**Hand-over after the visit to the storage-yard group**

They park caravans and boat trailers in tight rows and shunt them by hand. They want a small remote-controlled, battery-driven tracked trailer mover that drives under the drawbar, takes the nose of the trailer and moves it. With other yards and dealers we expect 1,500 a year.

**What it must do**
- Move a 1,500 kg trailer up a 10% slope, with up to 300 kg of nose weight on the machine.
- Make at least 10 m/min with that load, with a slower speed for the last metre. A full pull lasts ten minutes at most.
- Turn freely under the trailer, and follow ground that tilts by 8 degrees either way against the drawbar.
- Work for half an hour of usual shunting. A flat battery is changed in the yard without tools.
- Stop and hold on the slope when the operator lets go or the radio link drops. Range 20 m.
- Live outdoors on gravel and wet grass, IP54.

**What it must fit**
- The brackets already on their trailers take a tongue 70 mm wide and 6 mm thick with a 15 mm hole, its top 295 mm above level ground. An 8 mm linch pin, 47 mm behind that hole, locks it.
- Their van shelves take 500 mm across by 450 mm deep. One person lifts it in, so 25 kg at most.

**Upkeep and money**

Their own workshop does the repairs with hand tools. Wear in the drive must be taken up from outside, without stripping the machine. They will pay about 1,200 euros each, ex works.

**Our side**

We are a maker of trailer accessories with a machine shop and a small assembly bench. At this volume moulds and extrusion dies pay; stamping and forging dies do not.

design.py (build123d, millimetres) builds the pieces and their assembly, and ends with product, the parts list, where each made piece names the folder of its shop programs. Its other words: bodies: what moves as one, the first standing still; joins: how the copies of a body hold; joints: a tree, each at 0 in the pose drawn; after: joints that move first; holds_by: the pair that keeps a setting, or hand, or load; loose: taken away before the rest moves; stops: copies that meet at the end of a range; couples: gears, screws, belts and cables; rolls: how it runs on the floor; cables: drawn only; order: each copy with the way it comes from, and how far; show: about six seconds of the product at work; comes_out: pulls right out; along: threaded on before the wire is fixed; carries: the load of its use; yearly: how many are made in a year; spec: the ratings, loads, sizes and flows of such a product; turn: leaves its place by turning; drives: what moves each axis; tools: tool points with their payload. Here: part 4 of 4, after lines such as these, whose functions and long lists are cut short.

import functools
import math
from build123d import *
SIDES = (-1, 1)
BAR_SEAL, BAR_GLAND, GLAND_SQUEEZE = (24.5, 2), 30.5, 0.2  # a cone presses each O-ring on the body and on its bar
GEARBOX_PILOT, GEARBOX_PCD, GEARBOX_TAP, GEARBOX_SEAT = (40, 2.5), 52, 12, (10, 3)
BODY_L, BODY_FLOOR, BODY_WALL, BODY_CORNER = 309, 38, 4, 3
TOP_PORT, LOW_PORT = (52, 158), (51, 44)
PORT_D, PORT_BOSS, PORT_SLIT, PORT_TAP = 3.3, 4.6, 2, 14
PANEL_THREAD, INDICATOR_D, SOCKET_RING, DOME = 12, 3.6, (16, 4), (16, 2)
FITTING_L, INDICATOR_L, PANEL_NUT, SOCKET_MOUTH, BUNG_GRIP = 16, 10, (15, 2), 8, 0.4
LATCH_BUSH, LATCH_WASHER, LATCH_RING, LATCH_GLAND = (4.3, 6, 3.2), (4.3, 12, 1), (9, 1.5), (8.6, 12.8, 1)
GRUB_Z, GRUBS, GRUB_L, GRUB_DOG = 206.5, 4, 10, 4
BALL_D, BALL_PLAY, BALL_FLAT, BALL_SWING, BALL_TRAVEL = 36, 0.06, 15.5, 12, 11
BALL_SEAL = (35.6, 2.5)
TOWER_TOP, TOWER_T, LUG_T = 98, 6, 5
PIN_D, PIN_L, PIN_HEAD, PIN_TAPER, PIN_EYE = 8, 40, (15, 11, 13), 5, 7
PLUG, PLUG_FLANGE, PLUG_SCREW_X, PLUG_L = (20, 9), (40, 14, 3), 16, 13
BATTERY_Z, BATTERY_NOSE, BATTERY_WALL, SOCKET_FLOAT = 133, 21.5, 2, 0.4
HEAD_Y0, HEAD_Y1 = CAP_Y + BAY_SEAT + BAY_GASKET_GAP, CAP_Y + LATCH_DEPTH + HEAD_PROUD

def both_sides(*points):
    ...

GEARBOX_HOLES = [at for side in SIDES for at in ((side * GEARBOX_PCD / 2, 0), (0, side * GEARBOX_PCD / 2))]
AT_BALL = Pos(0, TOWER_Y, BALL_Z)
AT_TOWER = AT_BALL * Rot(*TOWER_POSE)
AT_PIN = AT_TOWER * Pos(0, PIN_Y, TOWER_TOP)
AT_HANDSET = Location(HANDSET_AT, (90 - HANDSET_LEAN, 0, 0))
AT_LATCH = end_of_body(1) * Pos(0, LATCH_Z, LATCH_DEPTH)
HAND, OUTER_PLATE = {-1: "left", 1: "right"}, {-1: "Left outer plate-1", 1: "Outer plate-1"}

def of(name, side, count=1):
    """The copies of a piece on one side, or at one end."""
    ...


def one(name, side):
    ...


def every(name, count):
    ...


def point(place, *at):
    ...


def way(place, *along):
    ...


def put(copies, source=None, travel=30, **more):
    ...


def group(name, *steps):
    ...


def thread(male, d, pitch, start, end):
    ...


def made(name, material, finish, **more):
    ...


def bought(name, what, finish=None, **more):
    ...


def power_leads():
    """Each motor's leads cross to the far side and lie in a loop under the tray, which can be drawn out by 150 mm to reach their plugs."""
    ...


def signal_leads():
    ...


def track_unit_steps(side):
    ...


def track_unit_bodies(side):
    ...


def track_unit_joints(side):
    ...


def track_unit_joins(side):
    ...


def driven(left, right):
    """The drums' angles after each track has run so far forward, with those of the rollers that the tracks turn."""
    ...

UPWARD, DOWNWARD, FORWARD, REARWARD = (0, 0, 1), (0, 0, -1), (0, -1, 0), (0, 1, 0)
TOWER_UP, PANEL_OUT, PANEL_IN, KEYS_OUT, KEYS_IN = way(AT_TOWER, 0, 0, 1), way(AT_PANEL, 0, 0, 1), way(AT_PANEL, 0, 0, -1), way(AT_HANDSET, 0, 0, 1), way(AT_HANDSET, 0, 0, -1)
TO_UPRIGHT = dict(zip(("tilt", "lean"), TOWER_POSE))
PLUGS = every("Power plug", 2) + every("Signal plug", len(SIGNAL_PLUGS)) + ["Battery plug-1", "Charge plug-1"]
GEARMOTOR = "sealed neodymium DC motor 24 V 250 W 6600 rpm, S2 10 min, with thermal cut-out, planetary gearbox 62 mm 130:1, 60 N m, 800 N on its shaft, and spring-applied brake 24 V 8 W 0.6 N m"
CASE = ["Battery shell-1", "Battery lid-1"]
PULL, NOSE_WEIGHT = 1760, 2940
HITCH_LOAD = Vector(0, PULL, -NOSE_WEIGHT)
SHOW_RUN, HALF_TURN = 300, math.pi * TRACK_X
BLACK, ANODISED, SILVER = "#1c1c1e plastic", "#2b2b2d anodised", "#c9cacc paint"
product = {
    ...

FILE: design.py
    "pieces": {
        **made("Body", "aluminium 6063-T6", ANODISED, threads=[thread(False, 4, 0.7, (x, y, end * BODY_L / 2), (x, y, end * (BODY_L / 2 - PORT_TAP))) for x, y in both_sides(TOP_PORT, LOW_PORT) for end in SIDES]),
        **made("Front cap", "ASA", BLACK), **made("Rear cap", "ASA", BLACK), **made("Side cover", "ASA", "#101012 plastic"),
        **made("Cap gasket", "foam", "black rubber"), **made("Panel foil", "PET", "#dededf plastic"), **made("Track", "rubber NR", "black rubber"),  # the gaskets are closed-cell EPDM
        **made("Inner plate", "aluminium 6061-T6", ANODISED), **made("Outer plate", "aluminium 6061-T6", ANODISED), **made("Cross bar", "aluminium 6061-T6", "aluminium"),
        **made("Spacer", "aluminium 6061-T6", "aluminium"), **made("Roller", "aluminium 6061-T6", ANODISED),
        **made("Drive drum", "aluminium 6063-T6", ANODISED), **made("Idler drum", "aluminium 6063-T6", ANODISED),
        **made("Drive shaft", "steel C45", "zinc steel"), **made("Idler axle", "steel C45", "zinc steel"),
        **made("Guide tab", "stainless steel 304", "stainless steel"),
        **{k: v for name in ("Base plate", "Socket", "Tower foot", "Tower tube", "Tower plate", "Tower lug") for k, v in made(name, "structural steel S355", SILVER).items()},
        **made("Ball stud", "alloy steel 42CrMo4", "chrome"), **made("Ball ring", "free-cutting steel 11SMnPb30", "zinc steel"), **made("Ball seat", "acetal (POM)", "white plastic"),  # the stud is turned from quenched and tempered bar and runs in grease
        **made("Tray", "aluminium 5052-H32", "aluminium"), **made("Plug bracket", "aluminium 5052-H32", "aluminium"),
        **made("Control board", "FR4", "green"), **made("Handset board", "FR4", "green"),
        **made("Battery shell", "PC-ABS V0", BLACK), **made("Bay gasket", "foam", "black rubber"), **made("Battery latch", "stainless steel 304", "stainless steel"),
        **made("Handset front", "ABS", "#262628 plastic"), **made("Handset back", "ABS", "#262628 plastic"), **made("Key mat", "silicone", "#35b583 plastic"), **made("Key foil", "PET", "#4c505a plastic"),
        **made("Left outer plate", "aluminium 6061-T6", ANODISED), **made("Jack block", "aluminium 6061-T6", "aluminium"),
        **made("Motor carrier", "mild steel S235", "zinc steel"), **made("Motor bridge", "aluminium 6061-T6", "aluminium"), **made("Motor seal", "foam", "black rubber"),
        **made("Battery lid", "PC-ABS V0", BLACK), **made("Handset hatch", "ABS", "#262628 plastic"),
        **made("Small sprocket", "steel C45", "blackened steel"), **made("Skid", "acetal (POM)", BLACK),
        **bought("Timing belt", "timing belt ISO 5296 330 H 200, with aramid cord and nylon-faced teeth", "black rubber", material="rubber CR", grams=180),
        **bought("Gearmotor", GEARMOTOR, "zinc steel", grams=2290, threads=[thread(False, 5, 0.8, (x, y, 0), (x, y, -GEARBOX_TAP)) for x, y in GEARBOX_HOLES]), **bought("Gearmotor shaft", GEARMOTOR, "steel", grams=65),
        **bought("Big sprocket", "sprocket for chain 420, 15 teeth, hardened, bore 20 H7 with two keyways", "blackened steel", material="steel C45"),
        **bought("Chain", "roller chain ISO 10190 420, 32 links with rivet link, 15.6 kN", "steel", grams=225),
        **bought("Drum key", "parallel key DIN 6885 A 6x6x50", "steel", material="steel C45"), **bought("Drum shim", "shim DIN 988 20 x 28 x 1.3", "steel", material="spring steel"), **bought("Dowel", "ISO2338 5x16"),
        **bought("Big key", "parallel key DIN 6885 B 6x6x18", "steel", material="steel C45"), **bought("Small key", "parallel key DIN 6885 A 5x5x25", "steel", material="steel C45"),
        **bought("Inner bearing outer ring", "ball bearing 6003-2RS-NR with snap ring", "steel", grams=28), **bought("Inner bearing inner ring", "ball bearing 6003-2RS-NR with snap ring", "steel", grams=12),
        **bought("Outer bearing outer ring", "ball bearing 6004-2RS-NR with snap ring", "steel", grams=49), **bought("Outer bearing inner ring", "ball bearing 6004-2RS-NR with snap ring", "steel", grams=21),
        **{f"{name} bearing {ring} ring": {"bought": f"BEARING {size}"} for name, size in (("Idler", 6002), ("Roller", 6901), ("Pinion", 6805)) for ring in ("outer", "inner")},  # sealed on both sides
        **bought("Linch pin", "linch pin DIN 11023 8 x 40 with spring ring", "#c2a65a paint", material="steel C45"), **bought("Linch ring", "linch pin DIN 11023 8 x 40 with spring ring", "#a8904c paint", material="spring steel"),
        **bought("Charge socket", "sealed DC socket M12, 30 V 8 A", BLACK, grams=8, threads=[thread(True, PANEL_THREAD, 0.75, (0, 0, 0), (0, 0, -FITTING_L))]),
        **bought("Socket cap", "dust cap for DC socket M12", "black rubber", material="rubber EPDM"),
        **bought("Power button", "sealed latching dome push button M12, 36 V 2 A", "#e6e6e6 plastic", grams=6, threads=[thread(True, PANEL_THREAD, 0.75, (0, 0, 0), (0, 0, -FITTING_L))]),
        **bought("Panel nut", "panel nut M12x0.75", "steel", grams=1, threads=[thread(False, PANEL_THREAD, 0.75, (0, 0, 0), (0, 0, PANEL_NUT[1]))]),
        **bought("Indicator", "sealed panel LED 3.6 mm, green, 24 V 10 mA", "#b4bfbf plastic", grams=1), **bought("Direction lamp", "sealed panel LED 8 mm, red and white, 24 V 20 mA", "clear", grams=4),
        **bought("Cell pack", "lithium-ion pack 7S2P 18650, 25.9 V 5 Ah 40 A, with protection and balancing board and thermistor", "#2a5caa plastic", grams=690),
        **bought("Battery socket", "polarised battery connector, socket, 2 poles 60 A", "#d9a520 plastic", grams=6),
        **bought("Bay plug", "polarised battery connector, flanged plug, 2 poles 60 A", "#d9a520 plastic", grams=8, threads=[thread(False, 3, 0.5, (side * PLUG_SCREW_X, 0, 0), (side * PLUG_SCREW_X, 0, PLUG_FLANGE[2])) for side in SIDES]),
        **bought("Power plug", "keyed connector XT60PW, mated, 30 A", "#d9a520 plastic", grams=8), **bought("Signal plug", "keyed connector JST XH 4 poles, mated, 3 A", "white plastic", grams=1),
        **bought("Charge plug", "keyed connector JST VH 2 poles, mated, 10 A", "white plastic", grams=2), **bought("Battery plug", "keyed connector XT90PW, mated, 45 A", "#d9a520 plastic", grams=15),
        **bought("Heat pad", "soft thermal gap pad 5 mm, 3 W/mK, self-adhesive", "#8fa3b8 plastic", material="silicone"), **bought("Grommet", "grommet 19 x 22 x 2", "black rubber", material="rubber EPDM"),
        **bought("Bar washer", "washer ISO 7093 M8", "zinc steel", material="mild steel S235"), **bought("End washer", "countersunk end washer GN 184, 25 for M6", "zinc steel", material="mild steel S235"),
        **bought("Distance ring", "spacer ring 12.1 x 15 x 1.2", "stainless steel", material="stainless steel 303"), **bought("Slot felt", "felt washer 15 x 40 x 3", "grey rubber", material="felt"),
        **bought("Bar shim", "shim DIN 988 18 x 25 x 0.5", "steel", material="spring steel"), **bought("Seal shim", "shim DIN 988 52 x 65 x 1", "stainless steel", material="stainless steel 304"),
        **bought("Circlip", "circlip DIN 471 15 x 1", "blackened steel", material="spring steel", flexible=True),
        **bought("Deck key", "heavy washer DIN 7349 M12", "zinc steel", material="mild steel S235"), **bought("Cell pad", "self-adhesive foam pad 20 x 120 x 2.5", "black rubber", material="foam"),
        **bought("Latch washer", "washer ISO 7093 M4", "stainless steel", material="stainless steel 304"), **bought("Latch bush", "spacer 4.3 x 6 x 3.2", "stainless steel", material="stainless steel 303"),
        **bought("Sealing washer", "bonded seal M4", "black rubber", material="rubber EPDM"),
        **bought("Panel seal", "sealing washer 12 x 14.4 x 1", "black rubber", material="rubber EPDM"), **bought("Latch insert", "INSERT M4x8"),
        **bought("Cell holder", "surface-mount holder for two AAA cells, with spring clips", BLACK, grams=6), **bought("Handset cell", "CELL AAA"), **bought("Hatch insert", "INSERT M3x4"),
        **bought("Socket screw", "slotted set screw with dog point ISO 7435 M8x10", "blackened steel", material="steel C45", threads=[thread(True, 8, 1.25, (0, 0, 0), (0, 0, GRUB_DOG - GRUB_L))]),
        # Every metric screw is bought with a nylon locking patch.
        **{name: {"bought": size, "finish": "stainless steel"} for name, size in {
            "Upper cap screw": "ISO7380 M4x16", "Lower cap screw": "ISO7380 M4x20", "Cover screw": "ISO4762 M4x20", "Tab screw": "ISO7380 M4x8", "Deck screw": "ISO7380 M4x8", "Bracket screw": "ISO7380 M4x6",
            "Latch screw": "ISO7380 M4x10", "Clamp screw": "ISO4762 M6x16", "Rail screw": "ISO7380 M5x16", "End screw": "ISO10642 M6x16", "Bar screw": "ISO7380 M8x20", "Gearbox screw": "ISO7380 M5x12",
            "Inner spacer screw": "ISO10642 M6x20", "Outer spacer screw": "ISO10642 M6x20", "Carrier screw": "ISO7380 M5x12", "Skid screw": "ISO7380 M4x8", "Foot screw": "ISO4026 M6x16", "Stem screw": "ISO4762 M8x20", "Inner jack screw": "ISO4026 M5x40", "Outer jack screw": "ISO4026 M5x40", "Jack block screw": "ISO10642 M6x20",
            "Board screw": "ISO7045 M3x6", "Bay plug screw": "ISO7045 M3x5", "Battery screw": "TAPPING 2.9x13", "Handset screw": "TAPPING 2.2x9.5", "Hatch screw": "ISO10642 M3x6",
            "Standoff": "STANDOFF M3x6", "Clinch nut": "CLINCH M4"}.items()},
        **bought("Bar seal", "ORING %gx%g" % BAR_SEAL), **bought("Ball seal", "ORING %gx%g" % BALL_SEAL), **bought("Friction ring", "ORING %gx%g" % LATCH_RING),
    },
    "bodies": {
        "frame": ["Body-1"], **track_unit_bodies(-1), **track_unit_bodies(1),
        "tower": ["Ball stud-1", "Tower foot-1", "Foot screw-1", "Stem screw-1", "Tower tube-1", "Tower plate-1", "Tower lug-1"], "pin": ["Linch pin-1"], "ring": ["Linch ring-1"], "latch": ["Battery latch-1"],
        "battery": [*CASE, *every("Cell pad", 4), "Cell pack-1", "Battery socket-1", *every("Battery screw", 4), "Bay gasket-1"],
        "handset": ["Handset back-1", "Handset front-1", "Key mat-1", "Key foil-1", "Handset board-1", "Cell holder-1", "Handset hatch-1", *every("Handset screw", 4),
                    *every("Handset cell", 2), *every("Hatch insert", 2), *every("Hatch screw", 2)],
    },
    "joins": [
        *track_unit_joins(-1), *track_unit_joins(1),
        ["Socket-1", "Base plate-1", "weld"], ["Tower tube-1", "Tower foot-1", "weld"], ["Tower plate-1", "Tower tube-1", "weld"], ["Tower lug-1", "Tower tube-1", "weld"],  # MAG fillet welds
        ["Panel foil-1", "Front cap-1", "glue"], ["Socket cap-1", "Charge socket-1", "press"], ["Key foil-1", "Handset front-1", "glue"],
        ["Indicator-1", "Panel foil-1", "glue"],  # the same glue fills its hole in the cap
        ["Latch insert-1", "Rear cap-1", "press"], *[[insert, "Handset back-1", "press"] for insert in every("Hatch insert", 2)],  # knurled, and melted in
        *[[heat_pad, "Tray-1", "glue"] for heat_pad in every("Heat pad", 2)], *[["Bay gasket-1", half, "glue"] for half in CASE], *[[lamp, "Body-1", "glue"] for lamp in every("Direction lamp", 2)],
        *[[foam, half, "glue"] for side, half in zip(SIDES, CASE) for foam in of("Cell pad", side, 2)],
        *[[copy, "Tray-1", "press"] for copy in every("Standoff", 4) + every("Clinch nut", 2)],
        *[[grommet, "Tray-1", "press"] for grommet in every("Grommet", 2)],  # its groove takes the sheet's edge
        *[[plug, "Control board-1", "solder"] for plug in PLUGS],
        ["Cell holder-1", "Handset board-1", "solder"],
        ["Battery lid-1", "Battery shell-1", "glue"],  # sealant in the seam
    ],
    "joints": [
        *track_unit_joints(-1), *track_unit_joints(1),
        {"name": "tower", "type": "ball", "on": "frame", "moves": "tower", "at": point(AT_BALL), "axis": TOWER_UP, "range": {**{name: [round(angle + side * BALL_TRAVEL, 1) for side in SIDES] for name, angle in TO_UPRIGHT.items()}, "turn": [-180, 180]},
         "holds_by": ["Ball seal-1", "Ball stud-1"]},  # it turns without end
        {"name": "ring", "type": "hinge", "on": "pin", "moves": "ring", "at": point(AT_PIN, 0, 0, PIN_EYE), "axis": way(AT_TOWER, 1, 0, 0), "range": [0, 170], "holds_by": ["Linch ring-1", "Linch pin-1"]},  # the ring's offset ends snap it shut
        {"name": "pin", "type": "slide", "on": "tower", "moves": "pin", "at": point(AT_PIN), "axis": TOWER_UP, "range": [0, PIN_L + 2], "comes_out": True, "after": {"ring": 120}, "holds_by": "hand"},  # it drops home, and its shut ring keeps it there
        {"name": "latch", "type": "hinge", "on": "frame", "moves": "latch", "at": point(AT_LATCH), "axis": [0, 1, 0], "holds_by": ["Friction ring-1", "Battery latch-1"]},
        {"name": "battery", "type": "slide", "on": "frame", "moves": "battery", "at": [0, HEAD_Y0, BATTERY_Z], "axis": [0, 1, 0], "range": [0, 180], "comes_out": True, "after": {"latch": 90}},
        {"name": "handset", "type": "slide", "on": "frame", "moves": "handset", "at": point(AT_HANDSET), "axis": KEYS_OUT, "range": [0, 120], "loose": True},
    ],
    "stops": [{"joint": "pin", "at": 0, "between": ["Linch pin-1", "Tower plate-1"]}, {"joint": "battery", "at": 0, "between": ["Bay gasket-1", "Rear cap-1"]}],
    "couples": [couple for side, hand in HAND.items() for couple in (
        {"follows": f"{hand} motor", "drive": f"{hand} drive", "between": [one("Small sprocket", side), one("Big sprocket", side)], "belt": one("Chain", side)},
        *[{"follows": f"{hand} idler", "drive": f"{hand} drive", "between": [one("Idler drum", side), one("Drive drum", side)], "belt": belt} for belt in of("Timing belt", side, 2)])],
    # 0.36 N m x 130 x 0.8 x 15 / 10 x 0.97 at 12.5 A; the bridges limit at 16.5 A. The drums make 41 rpm free, 14 m/min, and 34 rpm loaded, 12 m/min.
    # At its rating a motor takes 300 W and gives 250 W; the rest warms its 390 J/K by 77 K in ten minutes, for which the two need 100 of the pack's 130 Wh.
    "drives": [{"joint": f"{hand} drive", "by": [one("Gearmotor", side), one("Gearmotor shaft", side)], "rated": 54, "peak": 75, "speed": 243, "brake": True} for side, hand in HAND.items()],
    "rolls": {"along": [0, -1, 0], "wheels": []},  # it runs on its tracks
    "tools": [{"on": "Tower plate-1", "at": point(AT_TOWER, 0, 0, TOWER_TOP), "payload_kg": 300}],
    "carries": [{"on": ["Tower plate-1"], "newtons": NOSE_WEIGHT}],
    # Rails. Pack: 25.9 V, 40 A, through its protection board, the bay plug, 4 mm2 leads, an XT90 plug and a 40 A fuse; charged at 29.4 V, 5 A through the panel's socket, a 7 A fuse and an ideal diode.
    # Control: 25.9 V, 0.9 A, through a 2 A fuse, a diode against reversal and the latching power button. It feeds relay coil, brakes, lamps and gates, so the button itself cuts the drives and sets the brakes.
    # Drive: 25.9 V, 25 A, 33 A peak, behind a 70 A relay, with 600 uF of polymer capacitors and a clamp diode. The controller drops the relay on heat, a flat pack, over 30 V or a plugged charger.
    # A watchdog timer shuts the gates off and opens the return of relay coil and brakes 0.2 s after the controller's last pulse, which it sends only while the radio link holds.
    # Logic: 3.3 V, 0.15 A, from the control rail or the charger, and gates: 12 V, 0.05 A, by two step-down modules. Handset: 3 V, 25 mA, 55 mA while it sends, from two AAA cells.
    # Each motor (12.5 A, 16.5 A peak): a synchronous MOSFET H-bridge with dead time, whose shunt, amplifier and comparator limit at 16.5 A; two 2.5 mm2 leads through a grommet in the tray to an XT60 plug.
    # Each brake (0.36 A), like the relay coil: a low-side switch with a 12 V gate driver and a diode, a twin lead round the tray's front edge. Direction lamps (20 mA): two low-side switches, a three-core lead each.
    # Power button and indicator (10 mA, on the logic's supply): two wires each to the panel plug. A heat sensor at each bridge, pack voltage and radio: on the board; the aerial wire stands in the panel's bulge.
    "cables": power_leads() + signal_leads(),
    "order": [
        put("Body-1"), put(every("Direction lamp", 2), DOWNWARD), put(every("Cross bar", 2), (1, 0, 0), 260), *track_unit_steps(-1), *track_unit_steps(1),
        group("socket", put("Base plate-1"), put("Socket-1", UPWARD)), put("@socket", FORWARD, 221), put("Deck key-1", UPWARD, 60), put(every("Deck screw", 2), UPWARD), put("Ball seat-1", UPWARD, 50),
        group("ball", put("Ball stud-1"), put("Ball seal-1", TOWER_UP, 50), put("Ball ring-1", TOWER_UP, 50)), put("@ball", UPWARD, 40),
        *[put(f"Socket screw-{k + 1}", way(Rot(Z=360 * k / GRUBS), 1, 0, 0), 12) for k in range(GRUBS)],
        group("board", put("Control board-1"), put(PLUGS, UPWARD)),
        group("bracket", put("Plug bracket-1"), put("Bay plug-1", REARWARD), put(every("Bay plug screw", 2), FORWARD, 10)),
        group("tray", put("Tray-1"), put(every("Standoff", 4) + every("Clinch nut", 2), DOWNWARD), put(every("Grommet", 2) + every("Heat pad", 2), UPWARD),
              put("@bracket", UPWARD), put(every("Bracket screw", 2), UPWARD, 40), put("@board", UPWARD), put(every("Board screw", 4), UPWARD)),
        put("@tray", FORWARD, 330),
        group("front cap", put("Front cap-1"), put("Panel foil-1", PANEL_OUT), put(every("Panel seal", 2), PANEL_OUT), put(["Charge socket-1", "Power button-1", "Indicator-1"], PANEL_OUT),
              put(every("Panel nut", 2), PANEL_IN, 45), put("Socket cap-1", PANEL_OUT)),
        group("rear cap", put("Rear cap-1"), put("Latch insert-1", REARWARD)),
        group("battery lid", put("Battery lid-1"), put(of("Cell pad", 1, 2), DOWNWARD)),
        group("battery", put("Battery shell-1"), put(of("Cell pad", -1, 2), UPWARD), put(["Cell pack-1", "Battery socket-1"], UPWARD), put("@battery lid", UPWARD),
              put(every("Battery screw", 4), DOWNWARD, 40), put("Bay gasket-1", FORWARD, 170)),
        *[step for end, name in ((-1, "front"), (1, "rear")) for step in (put(one("Cap gasket", end), (0, end, 0), 60), put(f"@{name} cap", (0, end, 0), 60),
                                                                         put(of("Sealing washer", end, 4), (0, end, 0), 50), put(of("Upper cap screw", end, 2) + of("Lower cap screw", end, 2), (0, end, 0), 50))],
        put("@battery", REARWARD, 190), *[put(copy, REARWARD) for copy in ("Friction ring-1", "Latch bush-1", "Battery latch-1", "Latch washer-1", "Latch screw-1")],
        group("tower", put("Tower foot-1"), put("Tower tube-1", TOWER_UP), put("Tower lug-1", way(AT_TOWER, 0, 1, 0)), put("Tower plate-1", TOWER_UP)),
        put("@tower", TOWER_UP), put("Stem screw-1", TOWER_UP, 80), put("Foot screw-1", way(AT_TOWER, 1, 0, 0)), put(["Linch pin-1", "Linch ring-1"], TOWER_UP, 50),  # the pin goes in with its ring swung up
        group("handset board", put("Handset board-1"), put("Cell holder-1", KEYS_IN)), group("handset back", put("Handset back-1"), put(every("Hatch insert", 2), KEYS_IN)),
        group("handset", put("Handset front-1"), put("Key foil-1", KEYS_OUT), put("Key mat-1", KEYS_IN), put("@handset board", KEYS_IN), put("@handset back", KEYS_IN), put(every("Handset screw", 4), KEYS_IN),
              put(every("Handset cell", 2), KEYS_IN), put("Handset hatch-1", KEYS_IN), put(every("Hatch screw", 2), KEYS_IN)),
        put("@handset", FORWARD, 40),
    ],
    "show": [{"move": {"roll": -SHOW_RUN, **driven(-SHOW_RUN, -SHOW_RUN)}, "seconds": 1.6}, {"move": {f"tower.{name}": angle for name, angle in TO_UPRIGHT.items()}, "seconds": 0.6},
             {"move": {**driven(-SHOW_RUN - HALF_TURN, -SHOW_RUN + HALF_TURN), "tower.turn": 180}, "seconds": 2.2}, {"move": {"roll": 0, **driven(-HALF_TURN, HALF_TURN)}, "seconds": 1.6}],
    # The watts are those of both motors at their rating; the half hour is that of usual shunting, at a mean of 10 A.
    "spec": {"size": [445, None, None], "grams": 21600, "volts": 25.9, "watts": 500, "ip": 54, "run_hours": 0.5,
             # 1,500 kg up a slope of 10%; then the same with the full nose weight, on the tongue, where the line through the ball meets it
             "loads": [{"on": "Tower plate-1", "newtons": PULL, "way": REARWARD, "at": point(AT_TOWER, 0, 0, TOWER_TOP)},
                       {"on": "Tower plate-1", "newtons": round(HITCH_LOAD.length), "way": way(AT_TOWER, *HITCH_LOAD.normalized()), "at": point(AT_TOWER, 0, -TOWER_TOP * PULL / NOSE_WEIGHT, TOWER_TOP)},
                       *[{"joint": f"{hand} drive", "newton_metres": 53} for hand in HAND.values()]]},
}
